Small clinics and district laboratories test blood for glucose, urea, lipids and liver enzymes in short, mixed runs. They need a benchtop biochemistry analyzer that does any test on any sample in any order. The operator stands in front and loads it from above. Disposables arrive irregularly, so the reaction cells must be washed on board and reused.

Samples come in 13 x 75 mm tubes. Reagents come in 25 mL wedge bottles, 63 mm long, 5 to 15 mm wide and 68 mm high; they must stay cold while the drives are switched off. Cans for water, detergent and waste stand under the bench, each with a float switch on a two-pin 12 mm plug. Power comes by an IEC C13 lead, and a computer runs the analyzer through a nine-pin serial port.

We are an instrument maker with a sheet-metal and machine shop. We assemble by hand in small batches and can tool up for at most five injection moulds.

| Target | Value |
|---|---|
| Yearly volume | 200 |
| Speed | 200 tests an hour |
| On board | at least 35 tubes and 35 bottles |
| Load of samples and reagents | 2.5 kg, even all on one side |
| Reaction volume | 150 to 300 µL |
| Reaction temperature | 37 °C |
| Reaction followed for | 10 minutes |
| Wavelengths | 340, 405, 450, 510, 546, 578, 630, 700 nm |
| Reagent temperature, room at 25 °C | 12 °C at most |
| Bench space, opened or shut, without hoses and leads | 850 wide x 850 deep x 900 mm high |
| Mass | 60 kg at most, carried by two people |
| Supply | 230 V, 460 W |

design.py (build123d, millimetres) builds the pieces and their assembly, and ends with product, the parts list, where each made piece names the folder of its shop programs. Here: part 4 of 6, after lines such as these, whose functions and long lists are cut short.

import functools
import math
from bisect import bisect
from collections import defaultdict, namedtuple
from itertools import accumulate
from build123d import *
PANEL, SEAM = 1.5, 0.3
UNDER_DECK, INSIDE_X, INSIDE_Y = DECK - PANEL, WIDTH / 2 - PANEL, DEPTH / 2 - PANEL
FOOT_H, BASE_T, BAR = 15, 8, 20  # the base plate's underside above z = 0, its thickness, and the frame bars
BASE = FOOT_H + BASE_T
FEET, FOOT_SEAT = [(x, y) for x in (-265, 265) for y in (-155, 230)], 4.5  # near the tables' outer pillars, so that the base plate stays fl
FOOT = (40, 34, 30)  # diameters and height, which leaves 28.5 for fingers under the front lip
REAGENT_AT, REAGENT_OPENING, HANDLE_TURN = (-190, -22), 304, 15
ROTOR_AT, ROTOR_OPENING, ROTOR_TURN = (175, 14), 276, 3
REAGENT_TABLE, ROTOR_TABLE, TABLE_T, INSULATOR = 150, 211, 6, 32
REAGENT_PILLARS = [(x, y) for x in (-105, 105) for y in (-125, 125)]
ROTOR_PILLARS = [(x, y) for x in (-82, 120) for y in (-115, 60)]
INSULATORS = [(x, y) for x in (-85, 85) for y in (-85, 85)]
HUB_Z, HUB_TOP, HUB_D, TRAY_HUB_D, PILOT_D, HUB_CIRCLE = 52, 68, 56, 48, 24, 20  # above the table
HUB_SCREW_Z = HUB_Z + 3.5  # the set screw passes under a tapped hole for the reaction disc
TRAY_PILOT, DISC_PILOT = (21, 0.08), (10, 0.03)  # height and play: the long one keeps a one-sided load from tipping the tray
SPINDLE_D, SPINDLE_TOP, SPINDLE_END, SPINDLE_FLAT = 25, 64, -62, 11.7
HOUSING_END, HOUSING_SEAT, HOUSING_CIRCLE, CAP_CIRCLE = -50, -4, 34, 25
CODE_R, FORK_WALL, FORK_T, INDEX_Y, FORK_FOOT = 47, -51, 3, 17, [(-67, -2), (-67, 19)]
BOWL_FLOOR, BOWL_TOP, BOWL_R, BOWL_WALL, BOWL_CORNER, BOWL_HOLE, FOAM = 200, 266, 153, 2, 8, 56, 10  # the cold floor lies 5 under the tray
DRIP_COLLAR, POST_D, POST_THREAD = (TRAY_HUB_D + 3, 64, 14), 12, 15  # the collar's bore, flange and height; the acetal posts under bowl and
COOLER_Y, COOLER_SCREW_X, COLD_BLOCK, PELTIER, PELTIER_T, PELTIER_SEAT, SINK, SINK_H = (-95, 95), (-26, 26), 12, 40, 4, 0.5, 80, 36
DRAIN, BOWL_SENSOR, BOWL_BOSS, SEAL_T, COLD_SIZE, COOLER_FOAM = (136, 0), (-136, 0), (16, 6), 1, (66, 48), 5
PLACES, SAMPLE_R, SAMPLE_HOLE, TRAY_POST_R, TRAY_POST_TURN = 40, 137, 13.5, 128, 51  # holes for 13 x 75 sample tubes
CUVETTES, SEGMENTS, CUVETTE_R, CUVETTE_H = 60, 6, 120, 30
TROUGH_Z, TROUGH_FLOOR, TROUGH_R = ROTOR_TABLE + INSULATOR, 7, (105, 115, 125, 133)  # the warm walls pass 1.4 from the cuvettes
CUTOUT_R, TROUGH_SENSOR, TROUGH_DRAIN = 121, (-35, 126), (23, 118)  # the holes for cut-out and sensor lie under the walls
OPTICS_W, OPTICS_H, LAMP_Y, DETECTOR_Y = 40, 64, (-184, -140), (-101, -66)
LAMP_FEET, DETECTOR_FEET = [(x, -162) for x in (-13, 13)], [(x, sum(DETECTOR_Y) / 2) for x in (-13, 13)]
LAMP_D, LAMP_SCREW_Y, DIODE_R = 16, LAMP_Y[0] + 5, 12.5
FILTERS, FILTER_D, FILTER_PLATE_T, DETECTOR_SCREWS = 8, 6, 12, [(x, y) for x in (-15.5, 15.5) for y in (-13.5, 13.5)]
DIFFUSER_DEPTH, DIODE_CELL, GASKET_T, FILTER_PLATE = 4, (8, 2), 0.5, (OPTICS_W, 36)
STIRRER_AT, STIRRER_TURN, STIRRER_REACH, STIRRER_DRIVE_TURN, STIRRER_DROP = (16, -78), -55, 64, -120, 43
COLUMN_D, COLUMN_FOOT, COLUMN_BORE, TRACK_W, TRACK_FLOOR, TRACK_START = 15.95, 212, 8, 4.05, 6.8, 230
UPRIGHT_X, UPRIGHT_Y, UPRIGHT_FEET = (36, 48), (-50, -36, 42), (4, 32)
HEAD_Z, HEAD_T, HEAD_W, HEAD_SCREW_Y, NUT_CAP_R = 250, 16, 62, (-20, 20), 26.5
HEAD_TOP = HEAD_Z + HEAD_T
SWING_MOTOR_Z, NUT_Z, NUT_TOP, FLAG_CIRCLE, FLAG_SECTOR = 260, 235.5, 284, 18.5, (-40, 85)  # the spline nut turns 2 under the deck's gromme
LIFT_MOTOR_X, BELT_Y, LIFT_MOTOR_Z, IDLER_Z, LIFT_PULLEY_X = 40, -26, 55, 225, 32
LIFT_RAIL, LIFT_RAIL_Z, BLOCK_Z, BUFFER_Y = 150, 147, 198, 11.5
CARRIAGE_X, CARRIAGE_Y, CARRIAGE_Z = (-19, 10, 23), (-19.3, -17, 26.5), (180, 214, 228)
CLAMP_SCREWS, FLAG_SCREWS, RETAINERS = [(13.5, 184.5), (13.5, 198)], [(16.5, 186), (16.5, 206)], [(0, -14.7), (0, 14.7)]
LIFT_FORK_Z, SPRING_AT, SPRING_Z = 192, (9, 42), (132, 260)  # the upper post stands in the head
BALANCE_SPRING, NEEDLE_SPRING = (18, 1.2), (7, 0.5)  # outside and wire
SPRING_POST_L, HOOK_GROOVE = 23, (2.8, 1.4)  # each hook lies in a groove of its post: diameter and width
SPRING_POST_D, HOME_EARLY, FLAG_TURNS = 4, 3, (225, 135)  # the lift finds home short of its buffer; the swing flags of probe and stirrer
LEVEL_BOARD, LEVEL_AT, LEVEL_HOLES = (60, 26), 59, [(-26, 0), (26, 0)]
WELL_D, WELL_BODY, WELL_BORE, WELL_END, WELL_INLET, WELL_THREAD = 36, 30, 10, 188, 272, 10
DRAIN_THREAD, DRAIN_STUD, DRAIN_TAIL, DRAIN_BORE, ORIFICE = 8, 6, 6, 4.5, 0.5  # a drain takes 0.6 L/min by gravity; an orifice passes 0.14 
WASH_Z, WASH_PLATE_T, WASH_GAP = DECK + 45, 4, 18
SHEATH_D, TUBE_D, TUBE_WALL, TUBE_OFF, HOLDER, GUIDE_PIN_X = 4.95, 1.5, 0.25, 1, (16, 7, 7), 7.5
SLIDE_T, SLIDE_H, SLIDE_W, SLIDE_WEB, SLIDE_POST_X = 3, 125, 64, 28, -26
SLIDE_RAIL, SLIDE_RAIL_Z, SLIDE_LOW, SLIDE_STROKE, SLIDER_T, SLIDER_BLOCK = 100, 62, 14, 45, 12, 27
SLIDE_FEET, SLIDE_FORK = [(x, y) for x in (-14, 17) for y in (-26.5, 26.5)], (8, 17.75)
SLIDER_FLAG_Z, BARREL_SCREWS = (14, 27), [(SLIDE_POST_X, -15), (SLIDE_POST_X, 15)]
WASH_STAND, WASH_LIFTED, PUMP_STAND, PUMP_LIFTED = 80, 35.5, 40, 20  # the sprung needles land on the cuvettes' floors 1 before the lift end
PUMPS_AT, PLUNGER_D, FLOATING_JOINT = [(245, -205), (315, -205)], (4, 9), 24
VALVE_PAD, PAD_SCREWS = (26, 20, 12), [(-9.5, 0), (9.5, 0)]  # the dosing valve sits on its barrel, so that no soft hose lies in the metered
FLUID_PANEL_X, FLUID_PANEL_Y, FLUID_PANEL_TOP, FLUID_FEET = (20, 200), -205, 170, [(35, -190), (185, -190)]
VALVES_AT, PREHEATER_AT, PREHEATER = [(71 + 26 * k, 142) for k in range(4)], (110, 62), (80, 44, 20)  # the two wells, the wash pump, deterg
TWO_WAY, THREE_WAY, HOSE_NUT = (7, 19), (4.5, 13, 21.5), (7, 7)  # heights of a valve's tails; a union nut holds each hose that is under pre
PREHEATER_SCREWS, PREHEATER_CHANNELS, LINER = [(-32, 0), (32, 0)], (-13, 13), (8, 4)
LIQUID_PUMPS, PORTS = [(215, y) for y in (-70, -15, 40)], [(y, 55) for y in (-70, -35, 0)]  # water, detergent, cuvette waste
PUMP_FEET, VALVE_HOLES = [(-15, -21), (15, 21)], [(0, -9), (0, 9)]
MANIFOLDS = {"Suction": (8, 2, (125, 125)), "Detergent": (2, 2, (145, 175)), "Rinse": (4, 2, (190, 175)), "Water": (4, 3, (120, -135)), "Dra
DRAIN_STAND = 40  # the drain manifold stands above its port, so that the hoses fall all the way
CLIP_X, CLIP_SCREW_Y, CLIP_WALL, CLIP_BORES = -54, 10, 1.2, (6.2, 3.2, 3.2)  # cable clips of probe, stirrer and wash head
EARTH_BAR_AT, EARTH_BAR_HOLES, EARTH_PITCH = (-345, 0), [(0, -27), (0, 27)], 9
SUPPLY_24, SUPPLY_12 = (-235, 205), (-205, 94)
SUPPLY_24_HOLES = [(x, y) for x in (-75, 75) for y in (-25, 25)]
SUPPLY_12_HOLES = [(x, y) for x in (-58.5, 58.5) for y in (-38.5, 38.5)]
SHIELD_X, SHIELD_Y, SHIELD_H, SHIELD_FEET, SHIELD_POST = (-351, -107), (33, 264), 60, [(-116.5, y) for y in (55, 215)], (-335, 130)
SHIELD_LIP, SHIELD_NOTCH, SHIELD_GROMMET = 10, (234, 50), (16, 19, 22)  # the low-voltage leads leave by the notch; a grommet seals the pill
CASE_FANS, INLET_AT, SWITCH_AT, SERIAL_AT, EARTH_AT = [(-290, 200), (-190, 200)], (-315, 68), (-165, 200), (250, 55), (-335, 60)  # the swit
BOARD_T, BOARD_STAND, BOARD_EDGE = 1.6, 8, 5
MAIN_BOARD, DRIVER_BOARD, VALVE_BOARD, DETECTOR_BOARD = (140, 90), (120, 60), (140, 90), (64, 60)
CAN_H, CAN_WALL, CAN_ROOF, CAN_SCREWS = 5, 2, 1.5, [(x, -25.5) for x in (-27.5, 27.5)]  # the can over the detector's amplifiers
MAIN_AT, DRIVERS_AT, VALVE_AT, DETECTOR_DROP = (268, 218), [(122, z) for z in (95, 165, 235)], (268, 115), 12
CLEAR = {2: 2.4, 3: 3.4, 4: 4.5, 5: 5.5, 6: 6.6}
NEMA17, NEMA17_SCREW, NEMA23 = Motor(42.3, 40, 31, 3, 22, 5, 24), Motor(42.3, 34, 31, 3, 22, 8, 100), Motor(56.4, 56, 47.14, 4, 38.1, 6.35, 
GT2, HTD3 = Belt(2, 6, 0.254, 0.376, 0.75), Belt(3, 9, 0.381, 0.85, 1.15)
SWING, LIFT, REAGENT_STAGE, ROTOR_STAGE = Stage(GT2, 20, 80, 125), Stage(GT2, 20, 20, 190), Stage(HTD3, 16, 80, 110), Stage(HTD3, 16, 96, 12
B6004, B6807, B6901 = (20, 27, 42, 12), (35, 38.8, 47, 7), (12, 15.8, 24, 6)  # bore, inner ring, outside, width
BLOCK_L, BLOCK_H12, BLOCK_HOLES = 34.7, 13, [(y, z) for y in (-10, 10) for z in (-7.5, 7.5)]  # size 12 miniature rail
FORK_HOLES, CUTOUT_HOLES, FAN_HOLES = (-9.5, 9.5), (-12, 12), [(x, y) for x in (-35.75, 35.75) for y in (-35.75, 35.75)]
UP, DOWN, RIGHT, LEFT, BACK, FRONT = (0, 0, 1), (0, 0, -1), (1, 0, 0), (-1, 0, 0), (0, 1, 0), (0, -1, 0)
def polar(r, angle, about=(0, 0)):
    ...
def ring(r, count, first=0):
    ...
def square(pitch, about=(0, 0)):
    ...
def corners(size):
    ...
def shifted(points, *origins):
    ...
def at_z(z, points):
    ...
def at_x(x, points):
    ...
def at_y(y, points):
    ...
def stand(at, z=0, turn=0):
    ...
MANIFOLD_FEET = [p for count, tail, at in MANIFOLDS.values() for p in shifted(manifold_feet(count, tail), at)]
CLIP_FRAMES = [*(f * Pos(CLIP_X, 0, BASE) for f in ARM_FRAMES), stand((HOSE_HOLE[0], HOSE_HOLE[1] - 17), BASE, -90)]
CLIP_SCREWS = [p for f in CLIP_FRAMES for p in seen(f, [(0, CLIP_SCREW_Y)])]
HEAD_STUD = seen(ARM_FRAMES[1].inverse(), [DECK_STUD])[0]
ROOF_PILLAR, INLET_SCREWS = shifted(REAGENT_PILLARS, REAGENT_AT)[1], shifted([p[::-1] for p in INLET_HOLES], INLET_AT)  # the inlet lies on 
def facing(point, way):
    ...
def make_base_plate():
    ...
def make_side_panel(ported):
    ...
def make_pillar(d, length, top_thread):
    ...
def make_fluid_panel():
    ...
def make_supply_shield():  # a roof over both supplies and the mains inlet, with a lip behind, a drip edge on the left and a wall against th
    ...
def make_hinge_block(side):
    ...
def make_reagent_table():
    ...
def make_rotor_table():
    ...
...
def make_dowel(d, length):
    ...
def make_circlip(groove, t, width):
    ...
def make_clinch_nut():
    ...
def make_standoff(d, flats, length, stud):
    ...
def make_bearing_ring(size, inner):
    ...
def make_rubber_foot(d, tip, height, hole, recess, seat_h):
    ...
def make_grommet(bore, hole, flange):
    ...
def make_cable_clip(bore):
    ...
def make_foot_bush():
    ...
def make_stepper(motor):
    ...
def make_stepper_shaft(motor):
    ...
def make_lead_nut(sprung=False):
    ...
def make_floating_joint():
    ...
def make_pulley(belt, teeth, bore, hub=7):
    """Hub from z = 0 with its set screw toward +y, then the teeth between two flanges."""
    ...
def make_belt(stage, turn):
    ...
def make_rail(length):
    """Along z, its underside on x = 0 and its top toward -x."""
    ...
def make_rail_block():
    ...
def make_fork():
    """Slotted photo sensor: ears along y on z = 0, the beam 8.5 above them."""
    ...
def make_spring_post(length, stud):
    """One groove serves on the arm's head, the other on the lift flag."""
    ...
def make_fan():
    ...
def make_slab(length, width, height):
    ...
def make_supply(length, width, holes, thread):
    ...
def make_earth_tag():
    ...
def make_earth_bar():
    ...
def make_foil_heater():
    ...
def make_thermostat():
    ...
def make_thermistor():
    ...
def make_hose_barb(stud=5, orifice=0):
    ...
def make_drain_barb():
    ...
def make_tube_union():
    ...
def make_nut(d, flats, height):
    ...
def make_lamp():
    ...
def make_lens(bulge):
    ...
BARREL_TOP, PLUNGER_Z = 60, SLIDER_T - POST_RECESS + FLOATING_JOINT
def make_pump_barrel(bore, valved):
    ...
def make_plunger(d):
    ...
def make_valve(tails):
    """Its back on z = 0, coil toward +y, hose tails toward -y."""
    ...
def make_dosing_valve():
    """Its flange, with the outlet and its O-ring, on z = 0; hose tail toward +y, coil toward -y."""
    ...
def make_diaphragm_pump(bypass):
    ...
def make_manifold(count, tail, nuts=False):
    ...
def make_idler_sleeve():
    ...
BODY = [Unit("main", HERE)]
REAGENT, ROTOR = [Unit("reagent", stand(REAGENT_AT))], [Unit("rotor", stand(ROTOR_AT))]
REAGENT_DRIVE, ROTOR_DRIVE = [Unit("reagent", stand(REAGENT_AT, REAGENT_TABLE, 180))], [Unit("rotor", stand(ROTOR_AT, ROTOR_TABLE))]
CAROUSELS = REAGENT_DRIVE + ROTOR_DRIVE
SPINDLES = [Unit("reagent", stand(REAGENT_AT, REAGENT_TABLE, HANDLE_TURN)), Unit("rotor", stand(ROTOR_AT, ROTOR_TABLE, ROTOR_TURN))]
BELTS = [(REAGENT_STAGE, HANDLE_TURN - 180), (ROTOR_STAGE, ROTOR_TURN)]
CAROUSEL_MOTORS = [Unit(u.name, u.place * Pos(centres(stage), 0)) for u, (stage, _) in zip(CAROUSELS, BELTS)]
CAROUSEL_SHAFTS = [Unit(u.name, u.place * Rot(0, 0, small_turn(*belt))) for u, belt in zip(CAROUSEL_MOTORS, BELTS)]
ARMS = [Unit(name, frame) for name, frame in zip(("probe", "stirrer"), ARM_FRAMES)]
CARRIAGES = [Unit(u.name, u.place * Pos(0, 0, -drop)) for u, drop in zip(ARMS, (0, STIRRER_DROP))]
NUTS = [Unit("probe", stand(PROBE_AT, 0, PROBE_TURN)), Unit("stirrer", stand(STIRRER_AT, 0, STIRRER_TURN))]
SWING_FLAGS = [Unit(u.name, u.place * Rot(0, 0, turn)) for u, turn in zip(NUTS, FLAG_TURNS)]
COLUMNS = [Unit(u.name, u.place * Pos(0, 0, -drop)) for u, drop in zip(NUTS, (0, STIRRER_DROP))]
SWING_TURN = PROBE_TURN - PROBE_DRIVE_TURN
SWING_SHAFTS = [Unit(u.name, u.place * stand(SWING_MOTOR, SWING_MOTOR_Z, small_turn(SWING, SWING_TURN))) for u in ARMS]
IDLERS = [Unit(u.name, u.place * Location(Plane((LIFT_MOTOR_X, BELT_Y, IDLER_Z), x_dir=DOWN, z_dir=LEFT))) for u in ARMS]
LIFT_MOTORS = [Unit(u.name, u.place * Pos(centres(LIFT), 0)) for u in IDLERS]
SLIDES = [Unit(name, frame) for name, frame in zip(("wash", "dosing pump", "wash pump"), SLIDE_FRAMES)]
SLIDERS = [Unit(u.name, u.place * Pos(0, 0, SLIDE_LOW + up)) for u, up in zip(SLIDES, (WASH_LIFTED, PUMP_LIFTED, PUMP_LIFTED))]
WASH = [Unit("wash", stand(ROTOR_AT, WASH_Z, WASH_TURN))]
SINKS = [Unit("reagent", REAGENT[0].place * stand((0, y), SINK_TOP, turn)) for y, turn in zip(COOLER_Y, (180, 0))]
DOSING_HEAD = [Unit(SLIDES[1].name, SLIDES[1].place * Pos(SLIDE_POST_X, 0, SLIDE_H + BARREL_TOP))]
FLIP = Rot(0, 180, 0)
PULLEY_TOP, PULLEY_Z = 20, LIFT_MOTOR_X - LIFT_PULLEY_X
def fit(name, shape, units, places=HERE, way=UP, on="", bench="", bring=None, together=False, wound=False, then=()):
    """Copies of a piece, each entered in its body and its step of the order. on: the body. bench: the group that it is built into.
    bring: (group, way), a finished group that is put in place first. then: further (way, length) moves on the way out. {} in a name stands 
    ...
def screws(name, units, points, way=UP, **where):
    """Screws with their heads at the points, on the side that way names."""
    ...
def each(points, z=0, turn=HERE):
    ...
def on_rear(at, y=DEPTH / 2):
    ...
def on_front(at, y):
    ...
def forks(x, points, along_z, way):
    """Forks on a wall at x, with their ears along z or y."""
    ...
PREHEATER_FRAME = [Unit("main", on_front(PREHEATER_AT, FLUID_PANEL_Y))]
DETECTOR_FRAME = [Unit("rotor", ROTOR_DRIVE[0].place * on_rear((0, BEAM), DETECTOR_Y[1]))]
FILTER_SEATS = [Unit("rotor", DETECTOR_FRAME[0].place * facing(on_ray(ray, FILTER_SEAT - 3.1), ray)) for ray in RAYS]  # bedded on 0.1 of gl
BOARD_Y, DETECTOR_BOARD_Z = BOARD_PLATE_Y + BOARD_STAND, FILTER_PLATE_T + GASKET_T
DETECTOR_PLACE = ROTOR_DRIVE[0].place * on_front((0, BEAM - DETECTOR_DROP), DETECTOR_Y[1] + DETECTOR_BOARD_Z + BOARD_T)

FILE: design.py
DETECTOR_HOLES, COVER_Z = shifted(DETECTOR_SCREWS, (0, DETECTOR_DROP)), DETECTOR_BOARD_Z + BOARD_T + GASKET_T
SPRING_L, NEEDLE_SPRING_L = SPRING_Z[1] - SPRING_Z[0] - SPRING_POST_D, WASH_GAP - HOLDER[2]
DRIVE, TURNS, LIFTS, SWINGS, SLIDES_UP = "{} drive", "{} spindle", "{} carriage", "{} arm", "{} slider"


def make_main_board():
    return make_board(MAIN_BOARD, tuple(corners(MAIN_BOARD)))


def make_driver_board():
    return make_board(DRIVER_BOARD, tuple(corners(DRIVER_BOARD)))


def make_valve_board():
    return make_board(VALVE_BOARD, tuple(corners(VALVE_BOARD)))


def make_detector_board():
    return make_board(DETECTOR_BOARD, tuple(DETECTOR_HOLES + CAN_SCREWS))


def make_detector_cover():
    return make_detector_back(PANEL)


def make_cover_gasket():
    return make_detector_back(GASKET_T)


def make_level_board():
    return make_board(LEVEL_BOARD, tuple(LEVEL_HOLES))


def make_reagent_pillar():
    return make_pillar(16, REAGENT_TABLE - TABLE_T - BASE, 6)


def make_rotor_pillar():
    return make_pillar(16, ROTOR_TABLE - TABLE_T - BASE, 6)


def make_deck_pillar():
    return make_pillar(12, UNDER_DECK - BASE, 4)


def make_left_panel():
    return make_side_panel(False)


def make_right_panel():
    return make_side_panel(True)


def make_left_hinge_block():
    return make_hinge_block(-1)


def make_right_hinge_block():
    return make_hinge_block(1)


def make_bearing_spacer():
    return make_sleeve(37, B6004[2] - 0.2, HOUSING_SEAT - HOUSING_END - 2 * B6004[3])


def make_nut_spacer():
    return make_sleeve(B6807[0] + 0.1, 38.5, 2)


def make_insulating_post():
    return make_sleeve(CLEAR[4], POST_D, INSULATOR)


def make_spindle_cap():
    return make_bearing_cap(37, 58, CAP_CIRCLE)


def make_nut_cap():
    return make_bearing_cap(B6807[2] - 4, HEAD_W - 1, NUT_CAP_R)


def make_reagent_code_disc():
    return make_code_disc(PLACES)


def make_rotor_code_disc():
    return make_code_disc(CUVETTES)


def make_bowl_collar():
    return make_rolled_band(REAGENT_OPENING / 2, 3, UNDER_DECK - BOWL_TOP)


def make_foam_jacket():
    return make_rolled_band(BOWL_R + BOWL_WALL, FOAM, UNDER_DECK - BOWL_FLOOR + FOAM)


def make_drain_boss():
    return make_bowl_boss(DRAIN_THREAD)


def make_sensor_boss():
    return make_bowl_boss(4)


def make_reagent_hub():
    return make_hub(TRAY_PILOT, TRAY_HUB_D)


def make_rotor_hub():
    return make_hub(DISC_PILOT, HUB_D)


def make_twin_sheath():
    return make_needle_sheath(2)


def make_single_sheath():
    return make_needle_sheath(1)


def make_probe_spring():
    return make_spring(*BALANCE_SPRING, SPRING_L)


def make_stirrer_spring():
    return make_spring(*BALANCE_SPRING, SPRING_L + STIRRER_DROP)


def make_needle_spring():
    return make_spring(*NEEDLE_SPRING, NEEDLE_SPRING_L)


def make_lower_wash_plate():
    return make_wash_plate(True)


def make_upper_wash_plate():
    return make_wash_plate(False)


if __name__ == "__main__":
    assembly = Compound(children=[
        # All set screws, and the screws on what moves, go in with medium thread lock.
        # Base, supplies and pumps
        *fit("Base plate", make_base_plate(), BODY),  # Base plate
        *fit("Rubber foot", make_rubber_foot(*FOOT, 5.3, 11, FOOT_SEAT), BODY, each(FEET, FOOT_H), DOWN),  # Rubber foot
        *screws("Cap screw M5x12", BODY, at_z(FOOT_H - FOOT_SEAT, FEET), DOWN),  # Cap screw M5x12
        *fit("Power supply 24 V", make_supply(215, 115, tuple(SUPPLY_24_HOLES), 4), BODY, stand(SUPPLY_24, BASE)),  # Power supply 24 V
        *screws("Button screw M4x12", BODY, at_z(FOOT_H, shifted(SUPPLY_24_HOLES, SUPPLY_24)), DOWN),  # Button screw M4x12
        *fit("Power supply 12 V", make_supply(159, 97, tuple(SUPPLY_12_HOLES), 3), BODY, stand(SUPPLY_12, BASE)),  # Power supply 12 V
        *fit("Washer M3", make_washer(3.2, 7, 0.5), BODY, each(shifted(SUPPLY_12_HOLES, SUPPLY_12), FOOT_H - 0.5), DOWN),  # Washer M3
        *screws("Button screw M3x12", BODY, at_z(FOOT_H - 0.5, shifted(SUPPLY_12_HOLES, SUPPLY_12)), DOWN),  # Button screw M3x12
        *fit("Earth tag", make_earth_tag(), BODY, stand(EARTH_AT, BASE, 90)),  # Earth tag
        *fit("Toothed washer", make_washer(4.3, 8, 0.5), BODY, stand(EARTH_AT, BASE + 0.8)),  # Toothed washer
        *screws("Button screw M4x8", BODY, at_z(BASE + 1.3, [EARTH_AT])),  # Button screw M4x8
        *fit("Earth bar", make_earth_bar(), BODY, stand(EARTH_BAR_AT, BASE)),  # Earth bar
        *screws("Button screw M4x8", BODY, at_z(BASE + 2, shifted(EARTH_BAR_HOLES, EARTH_BAR_AT))),  # Button screw M4x8
        *fit("Supply shield", make_supply_shield(), BODY, bench="shield"),  # Supply shield
        *fit("Clinch nut", make_clinch_nut(), BODY, each(SHIELD_FEET, BASE + PANEL), bench="shield"),  # Clinch nut

        *fit("Roof grommet", make_grommet(*SHIELD_GROMMET), BODY, Pos(*ROOF_PILLAR, BASE + SHIELD_H + PANEL), bench="shield"),  # Roof grommet
        *fit("Shield standoff", make_standoff(4, 7, SHIELD_H, 8), BODY, each([SHIELD_POST], BASE)),  # Shield standoff
        *screws("Button screw M4x12", BODY, at_z(FOOT_H, SHIELD_FEET), DOWN, bring=("shield", UP)),  # Button screw M4x12
        *screws("Button screw M4x8", BODY, at_z(BASE + SHIELD_H + PANEL, [SHIELD_POST])),  # Button screw M4x8
        *fit("Large cable clip", make_cable_clip(CLIP_BORES[0]), BODY, CLIP_FRAMES[0]),  # Large cable clip
        *fit("Small cable clip", make_cable_clip(CLIP_BORES[1]), BODY, CLIP_FRAMES[1:]),  # Small cable clip
        *screws("Button screw M4x8", BODY, at_z(BASE + 2 * CLIP_WALL, CLIP_SCREWS)),  # Button screw M4x8
        *fit("Liquid pump", make_diaphragm_pump(True), BODY, each(LIQUID_PUMPS[:2], BASE)),  # Liquid pump
        *fit("Vacuum pump", make_diaphragm_pump(False), BODY, each(LIQUID_PUMPS[2:], BASE)),  # Vacuum pump
        *fit("Suction manifold", make_manifold(*MANIFOLDS["Suction"][:2]), BODY, stand(MANIFOLDS["Suction"][2], BASE)),  # Suction manifold
        *fit("Detergent manifold", make_manifold(*MANIFOLDS["Detergent"][:2]), BODY, stand(MANIFOLDS["Detergent"][2], BASE)),  # Detergent manifold
        *fit("Rinse manifold", make_manifold(*MANIFOLDS["Rinse"][:2]), BODY, stand(MANIFOLDS["Rinse"][2], BASE)),  # Rinse manifold
        *fit("Water manifold", make_manifold(*MANIFOLDS["Water"][:2], True), BODY, stand(MANIFOLDS["Water"][2], BASE)),  # Water manifold
        *screws("Cap screw M4x10", BODY, at_z(BASE + 3, shifted(PUMP_FEET, *LIQUID_PUMPS) + MANIFOLD_FEET[:-2])),  # Cap screw M4x10
        *fit("Manifold standoff", make_standoff(4, 7, DRAIN_STAND, 8), BODY, each(MANIFOLD_FEET[-2:], BASE)),  # Manifold standoff
        *fit("Drain manifold", make_manifold(*MANIFOLDS["Drain"][:2]), BODY, stand(MANIFOLDS["Drain"][2], BASE + DRAIN_STAND)),  # Drain manifold
        *screws("Cap screw M4x10", BODY, at_z(BASE + DRAIN_STAND + 3, MANIFOLD_FEET[-2:])),  # Cap screw M4x10
        # Screw slides: wash lift, dosing pump, wash pump
        *fit("Slide bracket", make_slide_bracket(), SLIDES, bench=DRIVE),  # Slide bracket
        *fit("Home sensor", make_fork(), SLIDES, Pos(*SLIDE_FORK, SLIDE_H - SLIDE_T) * FLIP, BACK, bench=DRIVE),  # Home sensor
        *screws("Button screw M3x6", SLIDES, at_z(SLIDE_H - SLIDE_T - 3, SLIDE_FORK_HOLES), DOWN, bench=DRIVE),  # Button screw M3x6
        *fit("Slide rail", make_rail(SLIDE_RAIL), SLIDES, Pos(SLIDE_WEB, 0, SLIDE_RAIL_Z), FRONT, bench=DRIVE),  # Slide rail
        *fit("Slide rail block", make_rail_block(), SLIDERS, Pos(SLIDE_WEB, 0, SLIDER_BLOCK), on=SLIDES_UP, bench=DRIVE, together=True),  # Slide rail block
        *screws("Cap screw M3x8", SLIDES, [(SLIDE_WEB - 3.5, 0, SLIDE_RAIL_Z + z) for z in rail_holes(SLIDE_RAIL)[::3]], LEFT, bench=DRIVE),  # Cap screw M3x8
        *fit("Buffer", make_rubber_foot(10, 10, 12, 3.2, 6.2, 4), SLIDES, [facing((SLIDE_WEB, BUFFER_Y, z), RIGHT) for z in SLIDE_BUFFER_Z], LEFT, bench=DRIVE),  # Buffer
        *screws("Cap screw M3x8", SLIDES, [(SLIDE_WEB - 4, BUFFER_Y, z) for z in SLIDE_BUFFER_Z], LEFT, bench=DRIVE),  # Cap screw M3x8
        *fit("Slider", make_slider(), SLIDERS, on=SLIDES_UP, bench="{} runner"),  # Slider
        *fit("Lift lead nut", make_lead_nut(), SLIDERS[:1], way=DOWN, on=SLIDES_UP, bench="{} runner"),  # Lift lead nut
        *fit("Pump lead nut", make_lead_nut(True), SLIDERS[1:], way=DOWN, on=SLIDES_UP, bench="{} runner"),  # Pump lead nut
        *screws("Cap screw M3x10", SLIDERS, at_z(-3.5, NUT_SCREWS), DOWN, on=SLIDES_UP, bench="{} runner"),  # Cap screw M3x10
        *fit("Slide flag", make_slide_flag(), SLIDERS, way=BACK, on=SLIDES_UP, bench="{} runner"),  # Slide flag
        *fit("Small dowel", make_dowel(2, 8), SLIDERS[:1], each(SLIDER_PINS, SLIDER_T - POST_RECESS - 4), on=SLIDES_UP, bench="{} runner"),  # Small dowel
        *screws("Button screw M3x6", SLIDERS, [(10.5, SLIDER_SIDE + PANEL, z) for z in SLIDER_FLAG_Z], BACK, on=SLIDES_UP, bench="{} runner"),  # Button screw M3x6
        *screws("Cap screw M3x12", SLIDERS, at_x(SLIDER_FACE - 9, shifted(BLOCK_HOLES, (0, SLIDER_BLOCK))), LEFT, on=SLIDES_UP, bench=DRIVE, bring=("{} runner", LEFT)),  # Cap screw M3x12
        *fit("Wash post", make_wash_post(), WASH, Pos(*WASH_PAD, -WASH_POST_L), on=SLIDES_UP, bench=DRIVE),  # Wash post
        *fit("Dosing barrel", make_pump_barrel(PLUNGER_D[0], True), SLIDES[1:2], Pos(SLIDE_POST_X, 0, SLIDE_H), bench="{} head"),  # Dosing barrel
        *fit("Dosing plunger", make_plunger(PLUNGER_D[0]), SLIDERS[1:2], Pos(SLIDE_POST_X, 0, PLUNGER_Z), on=SLIDES_UP, bench="{} head", together=True),  # Dosing plunger
        *fit("Tube union", make_tube_union(), SLIDES[1:2], facing((SLIDE_POST_X, 18, SLIDE_H + BARREL_TOP - 7), BACK), BACK, bench="{} head"),  # Tube union
        *fit("Wash barrel", make_pump_barrel(PLUNGER_D[1], False), SLIDES[2:], Pos(SLIDE_POST_X, 0, SLIDE_H), bench="{} head"),  # Wash barrel
        *fit("Wash plunger", make_plunger(PLUNGER_D[1]), SLIDERS[2:], Pos(SLIDE_POST_X, 0, PLUNGER_Z), on=SLIDES_UP, bench="{} head", together=True),  # Wash plunger
        *fit("Floating joint", make_floating_joint(), SLIDERS[1:], Pos(SLIDE_POST_X, 0, SLIDER_T - POST_RECESS), DOWN, on=SLIDES_UP, bench="{} head"),  # Floating joint
        *screws("Cap screw M3x8", SLIDES[1:], at_z(SLIDE_H + 4, BARREL_SCREWS), bench=DRIVE, bring=("{} head", UP)),  # Cap screw M3x8
        *fit("Dosing valve", make_dosing_valve(), DOSING_HEAD, bench=DRIVE),  # Dosing valve
        *screws("Cap screw M3x8", DOSING_HEAD, at_z(3, PAD_SCREWS), bench=DRIVE),  # Cap screw M3x8
        *screws("Cap screw M5x20", SLIDERS, [(SLIDE_POST_X, 0, 0)], DOWN, on=SLIDES_UP, bench=DRIVE),  # Cap screw M5x20
        *fit("Wash lift motor", make_stepper(NEMA17_SCREW), SLIDES[:1], Rot(0, 0, 90), DOWN, bench=DRIVE),  # Wash lift motor
        *fit("Lift lead screw", make_stepper_shaft(NEMA17_SCREW), SLIDES[:1], on="{} screw", bench=DRIVE, together=True),  # Lift lead screw
        *fit("Pump motor", make_stepper(NEMA17_SCREW), SLIDES[1:], Rot(0, 0, 90), DOWN, bench=DRIVE),  # Pump motor
        *fit("Pump lead screw", make_stepper_shaft(NEMA17_SCREW), SLIDES[1:], on="{} screw", bench=DRIVE, together=True),  # Pump lead screw
        *screws("Cap screw M3x6", SLIDES, at_z(SLIDE_T, square(NEMA17.pitch)), bench=DRIVE),  # Cap screw M3x6
        *fit("Wash lift standoff", make_standoff(4, 7, WASH_STAND, 8), SLIDES[:1], each(SLIDE_FEET, -WASH_STAND)),  # Wash lift standoff
        *fit("Pump standoff", make_standoff(4, 7, PUMP_STAND, 8), SLIDES[1:], each(SLIDE_FEET, -PUMP_STAND)),  # Pump standoff
        *screws("Cap screw M4x10", SLIDES, at_z(SLIDE_T, SLIDE_FEET), bring=(DRIVE, UP), then=[(LEFT, 70), (UP, 200)]),  # Cap screw M4x10
        # Carousel drives
        *fit("Reagent pillar", make_reagent_pillar(), REAGENT, each(REAGENT_PILLARS, BASE)),  # Reagent pillar
        *fit("Rotor pillar", make_rotor_pillar(), ROTOR, each(ROTOR_PILLARS, BASE)),  # Rotor pillar
        *screws("Button screw M6x20", BODY, at_z(FOOT_H, shifted(REAGENT_PILLARS, REAGENT_AT) + shifted(ROTOR_PILLARS, ROTOR_AT)), DOWN),  # Button screw M6x20
        *fit("Reagent table", make_reagent_table(), REAGENT, Pos(0, 0, REAGENT_TABLE), bench=DRIVE),  # Reagent table
        *fit("Rotor table", make_rotor_table(), ROTOR_DRIVE, bench=DRIVE),  # Rotor table
        *fit("Fork bracket", make_fork_bracket(), CAROUSELS, way=DOWN, bench=DRIVE),  # Fork bracket
        *screws("Button screw M3x8", CAROUSELS, at_z(-TABLE_T - FORK_T, FORK_FOOT), DOWN, bench=DRIVE),  # Button screw M3x8
        *fit("Home sensor", make_fork(), CAROUSELS, forks(FORK_WALL, [(y, SPINDLE_END - 0.5) for y in (0, INDEX_Y)], True, RIGHT), RIGHT, bench=DRIVE),  # Home sensor
        *screws("Button screw M3x6", CAROUSELS, [(FORK_WALL + 3, y, SPINDLE_END - 0.5 + z) for y in (0, INDEX_Y) for z in FORK_HOLES], RIGHT, bench=DRIVE),  # Button screw M3x6
        *fit("Spindle housing", make_spindle_housing(), CAROUSELS, way=DOWN, bench=DRIVE),  # Spindle housing
        *screws("Cap screw M4x12", CAROUSELS, at_z(-12, ring(HOUSING_CIRCLE, 4, 45)), DOWN, bench=DRIVE),  # Cap screw M4x12
        # The upper bearing is pressed on the spindle by its inner ring; the two then slide into the housing from below.
        *fit("Spindle", make_spindle(), SPINDLES, on=TURNS, bench="{} shaft"),  # Spindle
        *fit("Spindle bearing outer", make_bearing_ring(B6004, False), CAROUSELS, Pos(0, 0, HOUSING_SEAT - B6004[3]), DOWN, bench="{} shaft"),  # Spindle bearing outer
        *fit("Spindle bearing inner", make_bearing_ring(B6004, True), CAROUSELS, Pos(0, 0, HOUSING_SEAT - B6004[3]), on=TURNS, bench="{} shaft", together=True),  # Spindle bearing inner
        *fit("Bearing spacer", make_bearing_spacer(), CAROUSELS, Pos(0, 0, HOUSING_END + B6004[3]), DOWN, bench=DRIVE, bring=("{} shaft", DOWN)),  # Bearing spacer
        *fit("Spindle bearing outer", make_bearing_ring(B6004, False), CAROUSELS, Pos(0, 0, HOUSING_END), DOWN, bench=DRIVE),  # Spindle bearing outer
        *fit("Spindle bearing inner", make_bearing_ring(B6004, True), CAROUSELS, Pos(0, 0, HOUSING_END), on=TURNS, bench=DRIVE, together=True),  # Spindle bearing inner
        *fit("Spindle cap", make_spindle_cap(), CAROUSELS, Pos(0, 0, HOUSING_END - PANEL), DOWN, bench=DRIVE),  # Spindle cap
        *screws("Button screw M3x8", CAROUSELS, at_z(HOUSING_END - PANEL, ring(CAP_CIRCLE, 3)), DOWN, bench=DRIVE),  # Button screw M3x8
        *fit("Wave washer", make_washer(20.2, 26, HOUSING_END - CLIP_Z), SPINDLES, Pos(0, 0, CLIP_Z), DOWN, on=TURNS, bench=DRIVE),  # Wave washer
        *fit("Spindle circlip", make_circlip(19, 1.2, 2.2), SPINDLES, Pos(0, 0, CLIP_Z - 1.2), DOWN, on=TURNS, bench=DRIVE),  # Spindle circlip
        *fit("Reagent code disc", make_reagent_code_disc(), SPINDLES[:1], Pos(0, 0, SPINDLE_END - 1), polar(1, 180 - HANDLE_TURN) + (0,), on=TURNS, bench=DRIVE),  # Reagent code disc
        *fit("Rotor code disc", make_rotor_code_disc(), SPINDLES[1:], Pos(0, 0, SPINDLE_END - 1), polar(1, -ROTOR_TURN) + (0,), on=TURNS, bench=DRIVE),  # Rotor code disc
        *fit("Centre pin", make_dowel(3, 8), SPINDLES, Pos(0, 0, SPINDLE_END - 2), DOWN, on=TURNS, bench=DRIVE),  # Centre pin
        *screws("Button screw M3x6", SPINDLES, [(x, 0, SPINDLE_END - 1) for x in (-5.5, 5.5)], DOWN, on=TURNS, bench=DRIVE),  # Button screw M3x6
        *fit("Carousel motor", make_stepper(NEMA23), CAROUSEL_MOTORS, stand((0, 0), -TABLE_T, 90), DOWN, bench=DRIVE),  # Carousel motor
        *fit("Carousel motor shaft", make_stepper_shaft(NEMA23), CAROUSEL_SHAFTS, Pos(0, 0, -TABLE_T), on="{} motor", bench=DRIVE, together=True),  # Carousel motor shaft
        *screws("Button screw M4x10", CAROUSEL_MOTORS, at_z(0, square(NEMA23.pitch)), bench=DRIVE),  # Button screw M4x10
        *fit("Carousel motor pulley", make_pulley(HTD3, ROTOR_STAGE.small, NEMA23.shaft), CAROUSEL_SHAFTS, Pos(0, 0, PULLEY_TOP) * FLIP, on="{} motor", bench=DRIVE),  # Carousel motor pulley
        *screws("Set screw M3x5", CAROUSEL_SHAFTS, [(0, NEMA23.shaft / 2 + 4.5, PULLEY_TOP - 3.5)], BACK, on="{} motor", bench=DRIVE),  # Set screw M3x5
        *fit("Reagent pulley", make_pulley(HTD3, REAGENT_STAGE.large, SPINDLE_D), SPINDLES[:1], Pos(0, 0, PULLEY_TOP) * FLIP, on=TURNS, bench=DRIVE),  # Reagent pulley
        *fit("Rotor pulley", make_pulley(HTD3, ROTOR_STAGE.large, SPINDLE_D), SPINDLES[1:], Pos(0, 0, PULLEY_TOP) * FLIP, on=TURNS, bench=DRIVE),  # Rotor pulley
        *screws("Set screw M3x5", SPINDLES, [(0, SPINDLE_FLAT + 5, PULLEY_TOP - 3.5)], BACK, on=TURNS, bench=DRIVE),  # Set screw M3x5
        *fit("Reagent belt", make_belt(*BELTS[0]), REAGENT_DRIVE, Pos(0, 0, 2.5), bench=DRIVE, wound=True),  # Reagent belt
        *fit("Rotor belt", make_belt(*BELTS[1]), ROTOR_DRIVE, Pos(0, 0, 2.5), bench=DRIVE, wound=True),  # Rotor belt
        *fit("Bowl post", make_bowl_post(), REAGENT_DRIVE, each(INSULATORS), bench=DRIVE),  # Bowl post
        *screws("Button screw M4x16", REAGENT_DRIVE, at_z(-TABLE_T, INSULATORS), DOWN, bench=DRIVE),  # Button screw M4x16
        *fit("Detector block", make_detector_block(), ROTOR_DRIVE, bench="detector"),  # Detector block
        *fit("Diffuser", make_dowel(12, 2), ROTOR_DRIVE, facing((0, DETECTOR_Y[0] + DIFFUSER_DEPTH, BEAM), FRONT), FRONT, bench="detector"),  # Diffuser
        *fit("Light hood", make_light_hood(), ROTOR_DRIVE, facing((0, DETECTOR_Y[0], BEAM), FRONT), FRONT, bench="detector"),  # Light hood
        *fit("Filter plate", make_filter_plate(), DETECTOR_FRAME, bench="filters"),  # Filter plate
        *fit("Filter", make_dowel(FILTER_D, 3), FILTER_SEATS, way=DOWN, bench="filters"),  # Filter
        *fit("Detector gasket", make_detector_gasket(), DETECTOR_FRAME, Pos(0, 0, FILTER_PLATE_T), bench="detector", bring=("filters", UP)),  # Detector gasket
        *fit("Detector can", make_detector_can(), BODY, DETECTOR_PLACE * Pos(0, 0, BOARD_T), BACK, bench="amplifier"),  # Detector can
        *fit("Detector board", make_detector_board(), BODY, DETECTOR_PLACE, BACK, bench="amplifier"),  # Detector board
        *fit("Cover gasket", make_cover_gasket(), DETECTOR_FRAME, Pos(0, 0, DETECTOR_BOARD_Z + BOARD_T), bench="amplifier"),  # Cover gasket
        *fit("Detector cover", make_detector_cover(), DETECTOR_FRAME, Pos(0, 0, COVER_Z), bench="amplifier"),  # Detector cover
        *screws("Button screw M3x8", DETECTOR_FRAME, at_z(COVER_Z + PANEL, COVER_SCREWS), bench="amplifier"),  # Button screw M3x8
        *screws("Cap screw M3x20", DETECTOR_FRAME, at_z(COVER_Z + PANEL, DETECTOR_SCREWS), bench="detector", bring=("amplifier", UP)),  # Cap screw M3x20
        *screws("Cap screw M4x12", ROTOR_DRIVE, at_z(-TABLE_T, DETECTOR_FEET), DOWN, bench=DRIVE, bring=("detector", UP)),  # Cap screw M4x12
        *fit("Lamp house", make_lamp_house(), ROTOR_DRIVE, bench="lamp"),  # Lamp house
        *fit("Lamp lens", make_lens(1.9), ROTOR_DRIVE, facing((0, LAMP_Y[1] - 5, BEAM), BACK), BACK, bench="lamp"),  # Lamp lens
        *fit("Halogen lamp", make_lamp(), ROTOR_DRIVE, facing((0, LAMP_Y[0], BEAM), BACK), FRONT, bench="lamp"),  # Halogen lamp
        *screws("Set screw M3x12", ROTOR_DRIVE, [(LAMP_D / 2 + 11.95, LAMP_SCREW_Y, BEAM)], RIGHT, bench="lamp"),  # Set screw M3x12
        *screws("Cap screw M4x12", ROTOR_DRIVE, at_z(-TABLE_T, LAMP_FEET), DOWN, bench=DRIVE, bring=("lamp", UP)),  # Cap screw M4x12
        *screws("Button screw M6x16", REAGENT, at_z(REAGENT_TABLE, REAGENT_PILLARS), bring=(DRIVE, UP)),  # Button screw M6x16
        *screws("Button screw M6x16", ROTOR, at_z(ROTOR_TABLE, ROTOR_PILLARS), bring=(DRIVE, UP)),  # Button screw M6x16
        *fit("Reagent hub", make_reagent_hub(), SPINDLES[:1], on=TURNS),  # Reagent hub
        *fit("Rotor hub", make_rotor_hub(), SPINDLES[1:], on=TURNS),  # Rotor hub
        *screws("Cap screw M5x16", SPINDLES, [(0, 0, HUB_TOP + 4)], on=TURNS),  # Cap screw M5x16
        *screws("Set screw M4x12", SPINDLES, [(0, SPINDLE_FLAT + 12, HUB_SCREW_Z)], BACK, on=TURNS),  # Set screw M4x12
        *fit("Drive pin", make_dowel(4, 12), SPINDLES, Pos(0, -HUB_CIRCLE, HUB_TOP - 7.5), on=TURNS),  # Drive pin
        *fit("Insulating post", make_insulating_post(), ROTOR_DRIVE, each(INSULATORS)),  # Insulating post
        # Heated trough
        *fit("Trough", make_trough(), ROTOR, bench="trough"),  # Trough
        *fit("Foil heater", make_foil_heater(), ROTOR, Pos(0, 0, TROUGH_Z), DOWN, bench="trough"),  # Foil heater
        *fit("Thermal cut-out", make_thermostat(), ROTOR, stand((0, CUTOUT_R), TROUGH_Z, 90) * FLIP, DOWN, bench="trough"),  # Thermal cut-out
        *screws("Button screw M3x6", ROTOR, at_z(TROUGH_Z - 1, CUTOUT_AT), DOWN, bench="trough"),  # Button screw M3x6
        *fit("Thermistor", make_thermistor(), ROTOR, Pos(*TROUGH_SENSOR, TROUGH_Z) * FLIP, DOWN, bench="trough"),  # Thermistor
        *fit("Drain barb", make_drain_barb(), ROTOR, Pos(*TROUGH_DRAIN, TROUGH_Z) * FLIP, DOWN, bench="trough"),  # Drain barb
        *fit("Sealing washer", make_washer(4.1, 7.2, SEAL_T), ROTOR, each(INSULATORS, TROUGH_Z + TROUGH_FLOOR), bench="trough"),  # Sealing washer
        *screws("Button screw M4x45", ROTOR, at_z(TROUGH_Z + TROUGH_FLOOR + SEAL_T, INSULATORS), bring=("trough", UP)),  # Button screw M4x45
        # Cold bowl
        *fit("Cold bowl", make_cold_bowl(), REAGENT, bench="bowl"),  # Cold bowl
        *fit("Drip collar", make_drip_collar(), REAGENT, Pos(0, 0, BOWL_FLOOR), DOWN, bench="bowl"),  # Drip collar
        *fit("Drain boss", make_drain_boss(), REAGENT, Pos(*DRAIN, BOWL_FLOOR) * FLIP, DOWN, bench="bowl"),  # Drain boss
        *fit("Sensor boss", make_sensor_boss(), REAGENT, Pos(*BOWL_SENSOR, BOWL_FLOOR) * FLIP, DOWN, bench="bowl"),  # Sensor boss
        *fit("Drain barb", make_drain_barb(), REAGENT, Pos(*DRAIN, BOWL_FLOOR - BOWL_BOSS[1]) * FLIP, DOWN, bench="bowl"),  # Drain barb
        *fit("Thermistor", make_thermistor(), REAGENT, Pos(*BOWL_SENSOR, BOWL_FLOOR - BOWL_BOSS[1]) * FLIP, DOWN, bench="bowl"),  # Thermistor
        *fit("Bowl collar", make_bowl_collar(), REAGENT, Pos(0, 0, BOWL_TOP), bench="bowl"),  # Bowl collar
        *fit("Foam floor", make_foam_floor(), REAGENT, Pos(0, 0, BOWL_FLOOR - FOAM), DOWN, bench="bowl"),  # Foam floor
        *fit("Foam jacket", make_foam_jacket(), REAGENT, Pos(0, 0, BOWL_FLOOR - FOAM), bench="bowl", wound=True),  # Foam jacket
        *fit("Cold block", make_cold_block(), REAGENT, [Pos(0, y, COLD_Z) for y in COOLER_Y], DOWN, bench="bowl"),  # Cold block
        *fit("Peltier module", make_slab(PELTIER, PELTIER, PELTIER_T), SINKS, way=DOWN, bench="bowl"),  # Peltier module
        *fit("Cooler gasket", make_cooler_gasket(), REAGENT, [Pos(0, y, SINK_TOP) for y in COOLER_Y], DOWN, bench="bowl"),  # Cooler gasket
        *fit("Heat sink", make_heat_sink(), SINKS, way=DOWN, bench="bowl"),  # Heat sink
        *fit("Sink cut-out", make_thermostat(), SINKS, on_rear((0, -SINK_H / 2), SINK / 2), BACK, bench="bowl"),  # Sink cut-out
        *screws("Button screw M3x6", SINKS, [(x, y + 1, z) for x, y, z in SINK_CUTOUT], BACK, bench="bowl"),  # Button screw M3x6
        *fit("Sealing washer", make_washer(4.1, 7.2, SEAL_T), REAGENT, each(COOLER_SCREWS + INSULATORS, BOWL_INSIDE), bench="bowl"),  # Sealing washer
        *screws("Button screw M4x25", REAGENT, at_z(BOWL_INSIDE + SEAL_T, COOLER_SCREWS), bench="bowl"),  # Button screw M4x25
        *fit("Fan", make_fan(), REAGENT, [Pos(0, y, SINK_TOP - SINK_H) * FLIP for y in COOLER_Y], DOWN, bench="bowl"),  # Fan
        *screws("Cap screw M4x35", REAGENT, at_z(SINK_TOP - SINK_H - 25, shifted(FAN_HOLES, *((0, y) for y in COOLER_Y))), DOWN, bench="bowl"),  # Cap screw M4x35
        *screws("Button screw M4x16", REAGENT, at_z(BOWL_INSIDE + SEAL_T, INSULATORS), bring=("bowl", UP)),  # Button screw M4x16
        # Arm drives
        *fit("Arm upright", make_arm_upright(), ARMS, bench=DRIVE),  # Arm upright
        *fit("Lift rail", make_rail(LIFT_RAIL), ARMS, Pos(UPRIGHT_X[0], 0, LIFT_RAIL_Z), LEFT, bench=DRIVE),  # Lift rail
        *screws("Cap screw M3x8", ARMS, [(UPRIGHT_X[0] - 3.5, 0, LIFT_RAIL_Z + z) for z in rail_holes(LIFT_RAIL)], LEFT, bench=DRIVE),  # Cap screw M3x8
        *fit("Lift rail block", make_rail_block(), CARRIAGES, Pos(UPRIGHT_X[0], 0, BLOCK_Z), on=LIFTS, bench=DRIVE),  # Lift rail block
        *fit("Buffer", make_rubber_foot(10, 10, 12, 3.2, 6.2, 4), ARMS, facing((UPRIGHT_X[0], BUFFER_Y, BUFFER_Z[0]), RIGHT), LEFT, bench=DRIVE),  # Buffer
        *screws("Cap screw M3x8", ARMS, [(UPRIGHT_X[0] - 4, BUFFER_Y, BUFFER_Z[0])], LEFT, bench=DRIVE),  # Cap screw M3x8
        *fit("Buffer", make_rubber_foot(10, 10, 12, 3.2, 6.2, 4), CARRIAGES, facing((UPRIGHT_X[0], BUFFER_Y, BUFFER_Z[1]), RIGHT), LEFT, bench=DRIVE),  # Buffer
        *screws("Cap screw M3x8", CARRIAGES, [(UPRIGHT_X[0] - 4, BUFFER_Y, BUFFER_Z[1])], LEFT, bench=DRIVE),  # Cap screw M3x8
        *fit("Home sensor", make_fork(), CARRIAGES, forks(UPRIGHT_X[0], [(LIFT_FORK_Y, LIFT_FORK_Z)], False, LEFT), LEFT, bench=DRIVE),  # Home sensor
        *screws("Button screw M3x8", CARRIAGES, [(UPRIGHT_X[0] - 3, LIFT_FORK_Y + y, LIFT_FORK_Z) for y in FORK_HOLES], LEFT, bench=DRIVE),  # Button screw M3x8
        *fit("Home sensor", make_fork(), ARMS, forks(UPRIGHT_X[0], [(0, SWING_FORK_Z)], True, LEFT), LEFT, bench=DRIVE),  # Home sensor
        *screws("Button screw M3x8", ARMS, [(UPRIGHT_X[0] - 3, 0, SWING_FORK_Z + z) for z in FORK_HOLES], LEFT, bench=DRIVE),  # Button screw M3x8
        *fit("Arm motor", make_stepper(NEMA17), LIFT_MOTORS, way=DOWN, bench=DRIVE),  # Arm motor
        *fit("Arm motor shaft", make_stepper_shaft(NEMA17), LIFT_MOTORS, on="{} lift motor", bench=DRIVE, together=True),  # Arm motor shaft
        *screws("Cap screw M3x8", LIFT_MOTORS, at_z(LIFT_MOTOR_X - UPRIGHT_X[0], square(NEMA17.pitch)), bench=DRIVE),  # Cap screw M3x8
        *fit("Arm motor pulley", make_pulley(GT2, LIFT.small, NEMA17.shaft), LIFT_MOTORS, Pos(0, 0, PULLEY_Z), on="{} lift motor", bench=DRIVE),  # Arm motor pulley
        *screws("Set screw M3x5", LIFT_MOTORS, [(0, 7, PULLEY_Z + 3.5)], BACK, on="{} lift motor", bench=DRIVE),  # Set screw M3x5
        *fit("Idler sleeve", make_idler_sleeve(), IDLERS, bench=DRIVE),  # Idler sleeve
        *fit("Idler pulley", make_pulley(GT2, LIFT.large, 8, 0), IDLERS, Pos(0, 0, PULLEY_Z + 7), on="{} idler", bench=DRIVE, together=True),  # Idler pulley
        *screws("Cap screw M5x30", IDLERS, [(0, 0, 24.1)], bench=DRIVE),  # Cap screw M5x30
        *fit("Lift belt", make_belt(LIFT, 0), IDLERS, Pos(0, 0, PULLEY_Z + 8.5), bench=DRIVE, wound=True),  # Lift belt
        *fit("Arm carriage", make_arm_carriage(), CARRIAGES, on=LIFTS, bench="{} lifter"),  # Arm carriage
        *fit("Column bearing outer", make_bearing_ring(B6901, False), CARRIAGES, Pos(0, 0, COLUMN_CLIP), on=LIFTS, bench="{} lifter"),  # Column bearing outer
        *fit("Column bearing inner", make_bearing_ring(B6901, True), CARRIAGES, Pos(0, 0, COLUMN_CLIP), on=SWINGS, bench="{} lifter", together=True),  # Column bearing inner
        *fit("Column bearing outer", make_bearing_ring(B6901, False), CARRIAGES, Pos(0, 0, COLUMN_CLIP + B6901[3]), on=LIFTS, bench="{} lifter"),  # Column bearing outer
        *fit("Column bearing inner", make_bearing_ring(B6901, True), CARRIAGES, Pos(0, 0, COLUMN_CLIP + B6901[3]), on=SWINGS, bench="{} lifter", together=True),  # Column bearing inner
        *fit("Washer M3", make_washer(3.2, 7, 0.5), CARRIAGES, each(RETAINERS, CARRIAGE_Z[2]), on=LIFTS, bench="{} lifter"),  # Washer M3
        *screws("Button screw M3x6", CARRIAGES, at_z(CARRIAGE_Z[2] + 0.5, RETAINERS), on=LIFTS, bench="{} lifter"),  # Button screw M3x6
        *fit("Column", make_column(), COLUMNS, on=SWINGS, bench="{} lifter"),  # Column
        *fit("Column circlip", make_circlip(11.5, 1, 2), COLUMNS, Pos(0, 0, COLUMN_CLIP - 1), DOWN, on=SWINGS, bench="{} lifter"),  # Column circlip
        *fit("Foot bush", make_foot_bush(), COLUMNS, Pos(0, 0, COLUMN_FOOT) * FLIP, DOWN, on=SWINGS, bench="{} lifter"),  # Foot bush
        *fit("Lift flag", make_lift_flag(), CARRIAGES, way=BACK, on=LIFTS, bench="{} lifter"),  # Lift flag
        *screws("Button screw M3x6", CARRIAGES, at_y(CARRIAGE_Y[2] + PANEL, FLAG_SCREWS), BACK, on=LIFTS, bench="{} lifter"),  # Button screw M3x6

        *fit("Spring post", make_spring_post(SPRING_POST_L, 5), CARRIAGES, facing((SPRING_AT[0], CARRIAGE_Y[2] + PANEL, SPRING_Z[0]), BACK), BACK, on=LIFTS, bench="{} lifter"),  # Spring post
        *fit("Hexagon nut M3", make_nut(3, 5.5, 2.4), CARRIAGES, facing((SPRING_AT[0], CARRIAGE_Y[2], SPRING_Z[0]), FRONT), FRONT, on=LIFTS, bench="{} lifter"),  # Hexagon nut M3
        *screws("Cap screw M3x16", CARRIAGES, at_x(CARRIAGE_X[1], shifted(BLOCK_HOLES, (0, BLOCK_Z))), LEFT, on=LIFTS, bench=DRIVE, bring=("{} lifter", LEFT)),  # Cap screw M3x16
        *fit("Belt clamp", make_belt_clamp(), CARRIAGES, way=LEFT, on=LIFTS, bench=DRIVE),  # Belt clamp
        *screws("Cap screw M3x8", CARRIAGES, at_y(CARRIAGE_Y[0] - 4, CLAMP_SCREWS), FRONT, on=LIFTS, bench=DRIVE),  # Cap screw M3x8
        *fit("Arm head", make_arm_head(), ARMS, bench="{} swing"),  # Arm head
        *fit("Nut bearing outer", make_bearing_ring(B6807, False), ARMS, Pos(0, 0, HEAD_TOP - 2 * B6807[3]), bench="{} swing"),  # Nut bearing outer
        *fit("Nut bearing inner", make_bearing_ring(B6807, True), ARMS, Pos(0, 0, HEAD_TOP - 2 * B6807[3]), on="{} nut", bench="{} swing", together=True),  # Nut bearing inner
        *fit("Nut bearing outer", make_bearing_ring(B6807, False), ARMS, Pos(0, 0, HEAD_TOP - B6807[3]), bench="{} swing"),  # Nut bearing outer
        *fit("Nut bearing inner", make_bearing_ring(B6807, True), ARMS, Pos(0, 0, HEAD_TOP - B6807[3]), on="{} nut", bench="{} swing", together=True),  # Nut bearing inner
        *fit("Nut cap", make_nut_cap(), ARMS, Pos(0, 0, HEAD_TOP), bench="{} swing"),  # Nut cap
        *screws("Button screw M3x6", ARMS, at_z(HEAD_TOP + PANEL, ring(NUT_CAP_R, 3)), bench="{} swing"),  # Button screw M3x6
        *fit("Stop pin", make_dowel(3, 22), ARMS[:1], each(STOP_PINS[:1], HEAD_Z - 17), DOWN, bench="{} swing"),  # Stop pin
        *fit("Stop pin", make_dowel(3, 22), ARMS[1:], each(STOP_PINS[1:], HEAD_Z - 17), DOWN, bench="{} swing"),  # Stop pin
        *fit("Spring post", make_spring_post(SPRING_POST_L, 5), ARMS, facing((SPRING_AT[0], HEAD_W / 2, SPRING_Z[1]), BACK), BACK, bench="{} swing"),  # Spring post
        *fit("Nut sleeve", make_nut_sleeve(), NUTS, way=DOWN, on="{} nut", bench="{} swing"),  # Nut sleeve
        *fit("Swing flag", make_swing_flag(), SWING_FLAGS, Pos(0, 0, NUT_Z - 1), DOWN, on="{} nut", bench="{} swing"),  # Swing flag
        *screws("Button screw M3x6", SWING_FLAGS, at_z(NUT_Z - 1, ring(FLAG_CIRCLE, 2)), DOWN, on="{} nut", bench="{} swing"),  # Button screw M3x6
        *fit("Spline nut", make_spline_nut(), NUTS, Pos(0, 0, NUT_Z), on="{} nut", bench="{} swing"),  # Spline nut
        *fit("Nut spacer", make_nut_spacer(), NUTS, Pos(0, 0, HEAD_TOP), on="{} nut", bench="{} swing"),  # Nut spacer
        *fit("Swing pulley", make_pulley(GT2, SWING.large, B6807[0]), NUTS, Pos(0, 0, HEAD_TOP + 2), on="{} nut", bench="{} swing"),  # Swing pulley
        *screws("Set screw M3x5", NUTS, [(0, B6807[0] / 2 + 5, HEAD_TOP + 5.5)], BACK, on="{} nut", bench="{} swing"),  # Set screw M3x5
        *fit("Arm motor", make_stepper(NEMA17), ARMS, stand(SWING_MOTOR, SWING_MOTOR_Z, 180), DOWN, bench="{} swing"),  # Arm motor
        *fit("Arm motor shaft", make_stepper_shaft(NEMA17), SWING_SHAFTS, on="{} swing motor", bench="{} swing", together=True),  # Arm motor shaft
        *screws("Cap screw M3x10", ARMS, at_z(HEAD_TOP, square(NEMA17.pitch, SWING_MOTOR)), bench="{} swing"),  # Cap screw M3x10
        *fit("Arm motor pulley", make_pulley(GT2, SWING.small, NEMA17.shaft), SWING_SHAFTS, Pos(0, 0, PULLEY_Z), on="{} swing motor", bench="{} swing"),  # Arm motor pulley
        *screws("Set screw M3x5", SWING_SHAFTS, [(0, 7, PULLEY_Z + 3.5)], BACK, on="{} swing motor", bench="{} swing"),  # Set screw M3x5
        *screws("Cap screw M5x20", ARMS, [(sum(UPRIGHT_X) / 2, y, HEAD_TOP - 6) for y in HEAD_SCREW_Y], bench=DRIVE, bring=("{} swing", UP)),  # Cap screw M5x20
        *fit("Swing belt", make_belt(SWING, SWING_TURN), ARMS, Pos(0, 0, HEAD_TOP + 10.5), bench=DRIVE, wound=True),  # Swing belt
        *fit("Probe spring", make_probe_spring(), CARRIAGES[:1], Pos(*SPRING_AT, SPRING_Z[0] + SPRING_POST_D / 2), BACK, bench=DRIVE),  # Probe spring
        *fit("Stirrer spring", make_stirrer_spring(), CARRIAGES[1:], Pos(*SPRING_AT, SPRING_Z[0] + SPRING_POST_D / 2), BACK, bench=DRIVE),  # Stirrer spring
        *fit("Deck stud", make_standoff(4, 7, UNDER_DECK - HEAD_TOP, 6), ARMS[1:], Pos(*HEAD_STUD, HEAD_TOP), bench=DRIVE),  # Deck stud
        *screws("Cap screw M5x20", ARMS, [(sum(UPRIGHT_X) / 2, y, FOOT_H) for y in UPRIGHT_FEET], DOWN, bring=(DRIVE, UP)),  # Cap screw M5x20
        # Fluid panel
        *fit("Fluid panel", make_fluid_panel(), BODY, bench="fluidics"),  # Fluid panel
        *fit("Solenoid valve", make_valve(TWO_WAY), BODY, [on_front(VALVES_AT[k], FLUID_PANEL_Y) for k in (0, 1, 3)], FRONT, bench="fluidics"),  # Solenoid valve
        *fit("Three-way valve", make_valve(THREE_WAY), BODY, on_front(VALVES_AT[2], FLUID_PANEL_Y), FRONT, bench="fluidics"),  # Three-way valve
        *screws("Button screw M3x6", BODY, at_y(FLUID_PANEL_Y + PANEL, shifted(VALVE_HOLES, *VALVES_AT)), BACK, bench="fluidics"),  # Button screw M3x6
        *fit("Preheater block", make_preheater_block(), PREHEATER_FRAME, bench="fluidics"),  # Preheater block
        *screws("Button screw M4x6", PREHEATER_FRAME, at_z(-PANEL, PREHEATER_SCREWS), DOWN, bench="fluidics"),  # Button screw M4x6
        *fit("Cartridge heater", make_dowel(6, 30), PREHEATER_FRAME, facing((1 - PREHEATER[0] / 2, 0, PREHEATER[2] / 2 + 3), RIGHT), LEFT, bench="fluidics"),  # Cartridge heater
        *fit("Preheater liner", make_preheater_liner(), PREHEATER_FRAME, [facing((-PREHEATER[0] / 2, y, PREHEATER[2] / 2), RIGHT) for y in PREHEATER_CHANNELS], LEFT, bench="fluidics"),  # Preheater liner
        *fit("Hose barb", make_hose_barb(), PREHEATER_FRAME, facing((-PREHEATER[0] / 2, PREHEATER_CHANNELS[0], PREHEATER[2] / 2), LEFT), LEFT, bench="fluidics"),  # Hose barb
        *fit("Restrictor barb", make_hose_barb(WELL_THREAD, ORIFICE), PREHEATER_FRAME, facing((-PREHEATER[0] / 2, PREHEATER_CHANNELS[1], PREHEATER[2] / 2), LEFT), LEFT, bench="fluidics"),  # Restrictor barb
        *fit("Hose barb", make_hose_barb(), PREHEATER_FRAME, [facing((PREHEATER[0] / 2, y, PREHEATER[2] / 2), RIGHT) for y in PREHEATER_CHANNELS], RIGHT, bench="fluidics"),  # Hose barb
        *fit("Thermistor", make_thermistor(), PREHEATER_FRAME, facing((PREHEATER[0] / 2, 0, PREHEATER[2] / 2 + 4), RIGHT), RIGHT, bench="fluidics"),  # Thermistor
        *fit("Thermal cut-out", make_thermostat(), PREHEATER_FRAME, Pos(16, 0, PREHEATER[2]), bench="fluidics"),  # Thermal cut-out
        *screws("Button screw M3x6", PREHEATER_FRAME, [(x, 0, PREHEATER[2] + 1) for x in (4, 28)], bench="fluidics"),  # Button screw M3x6
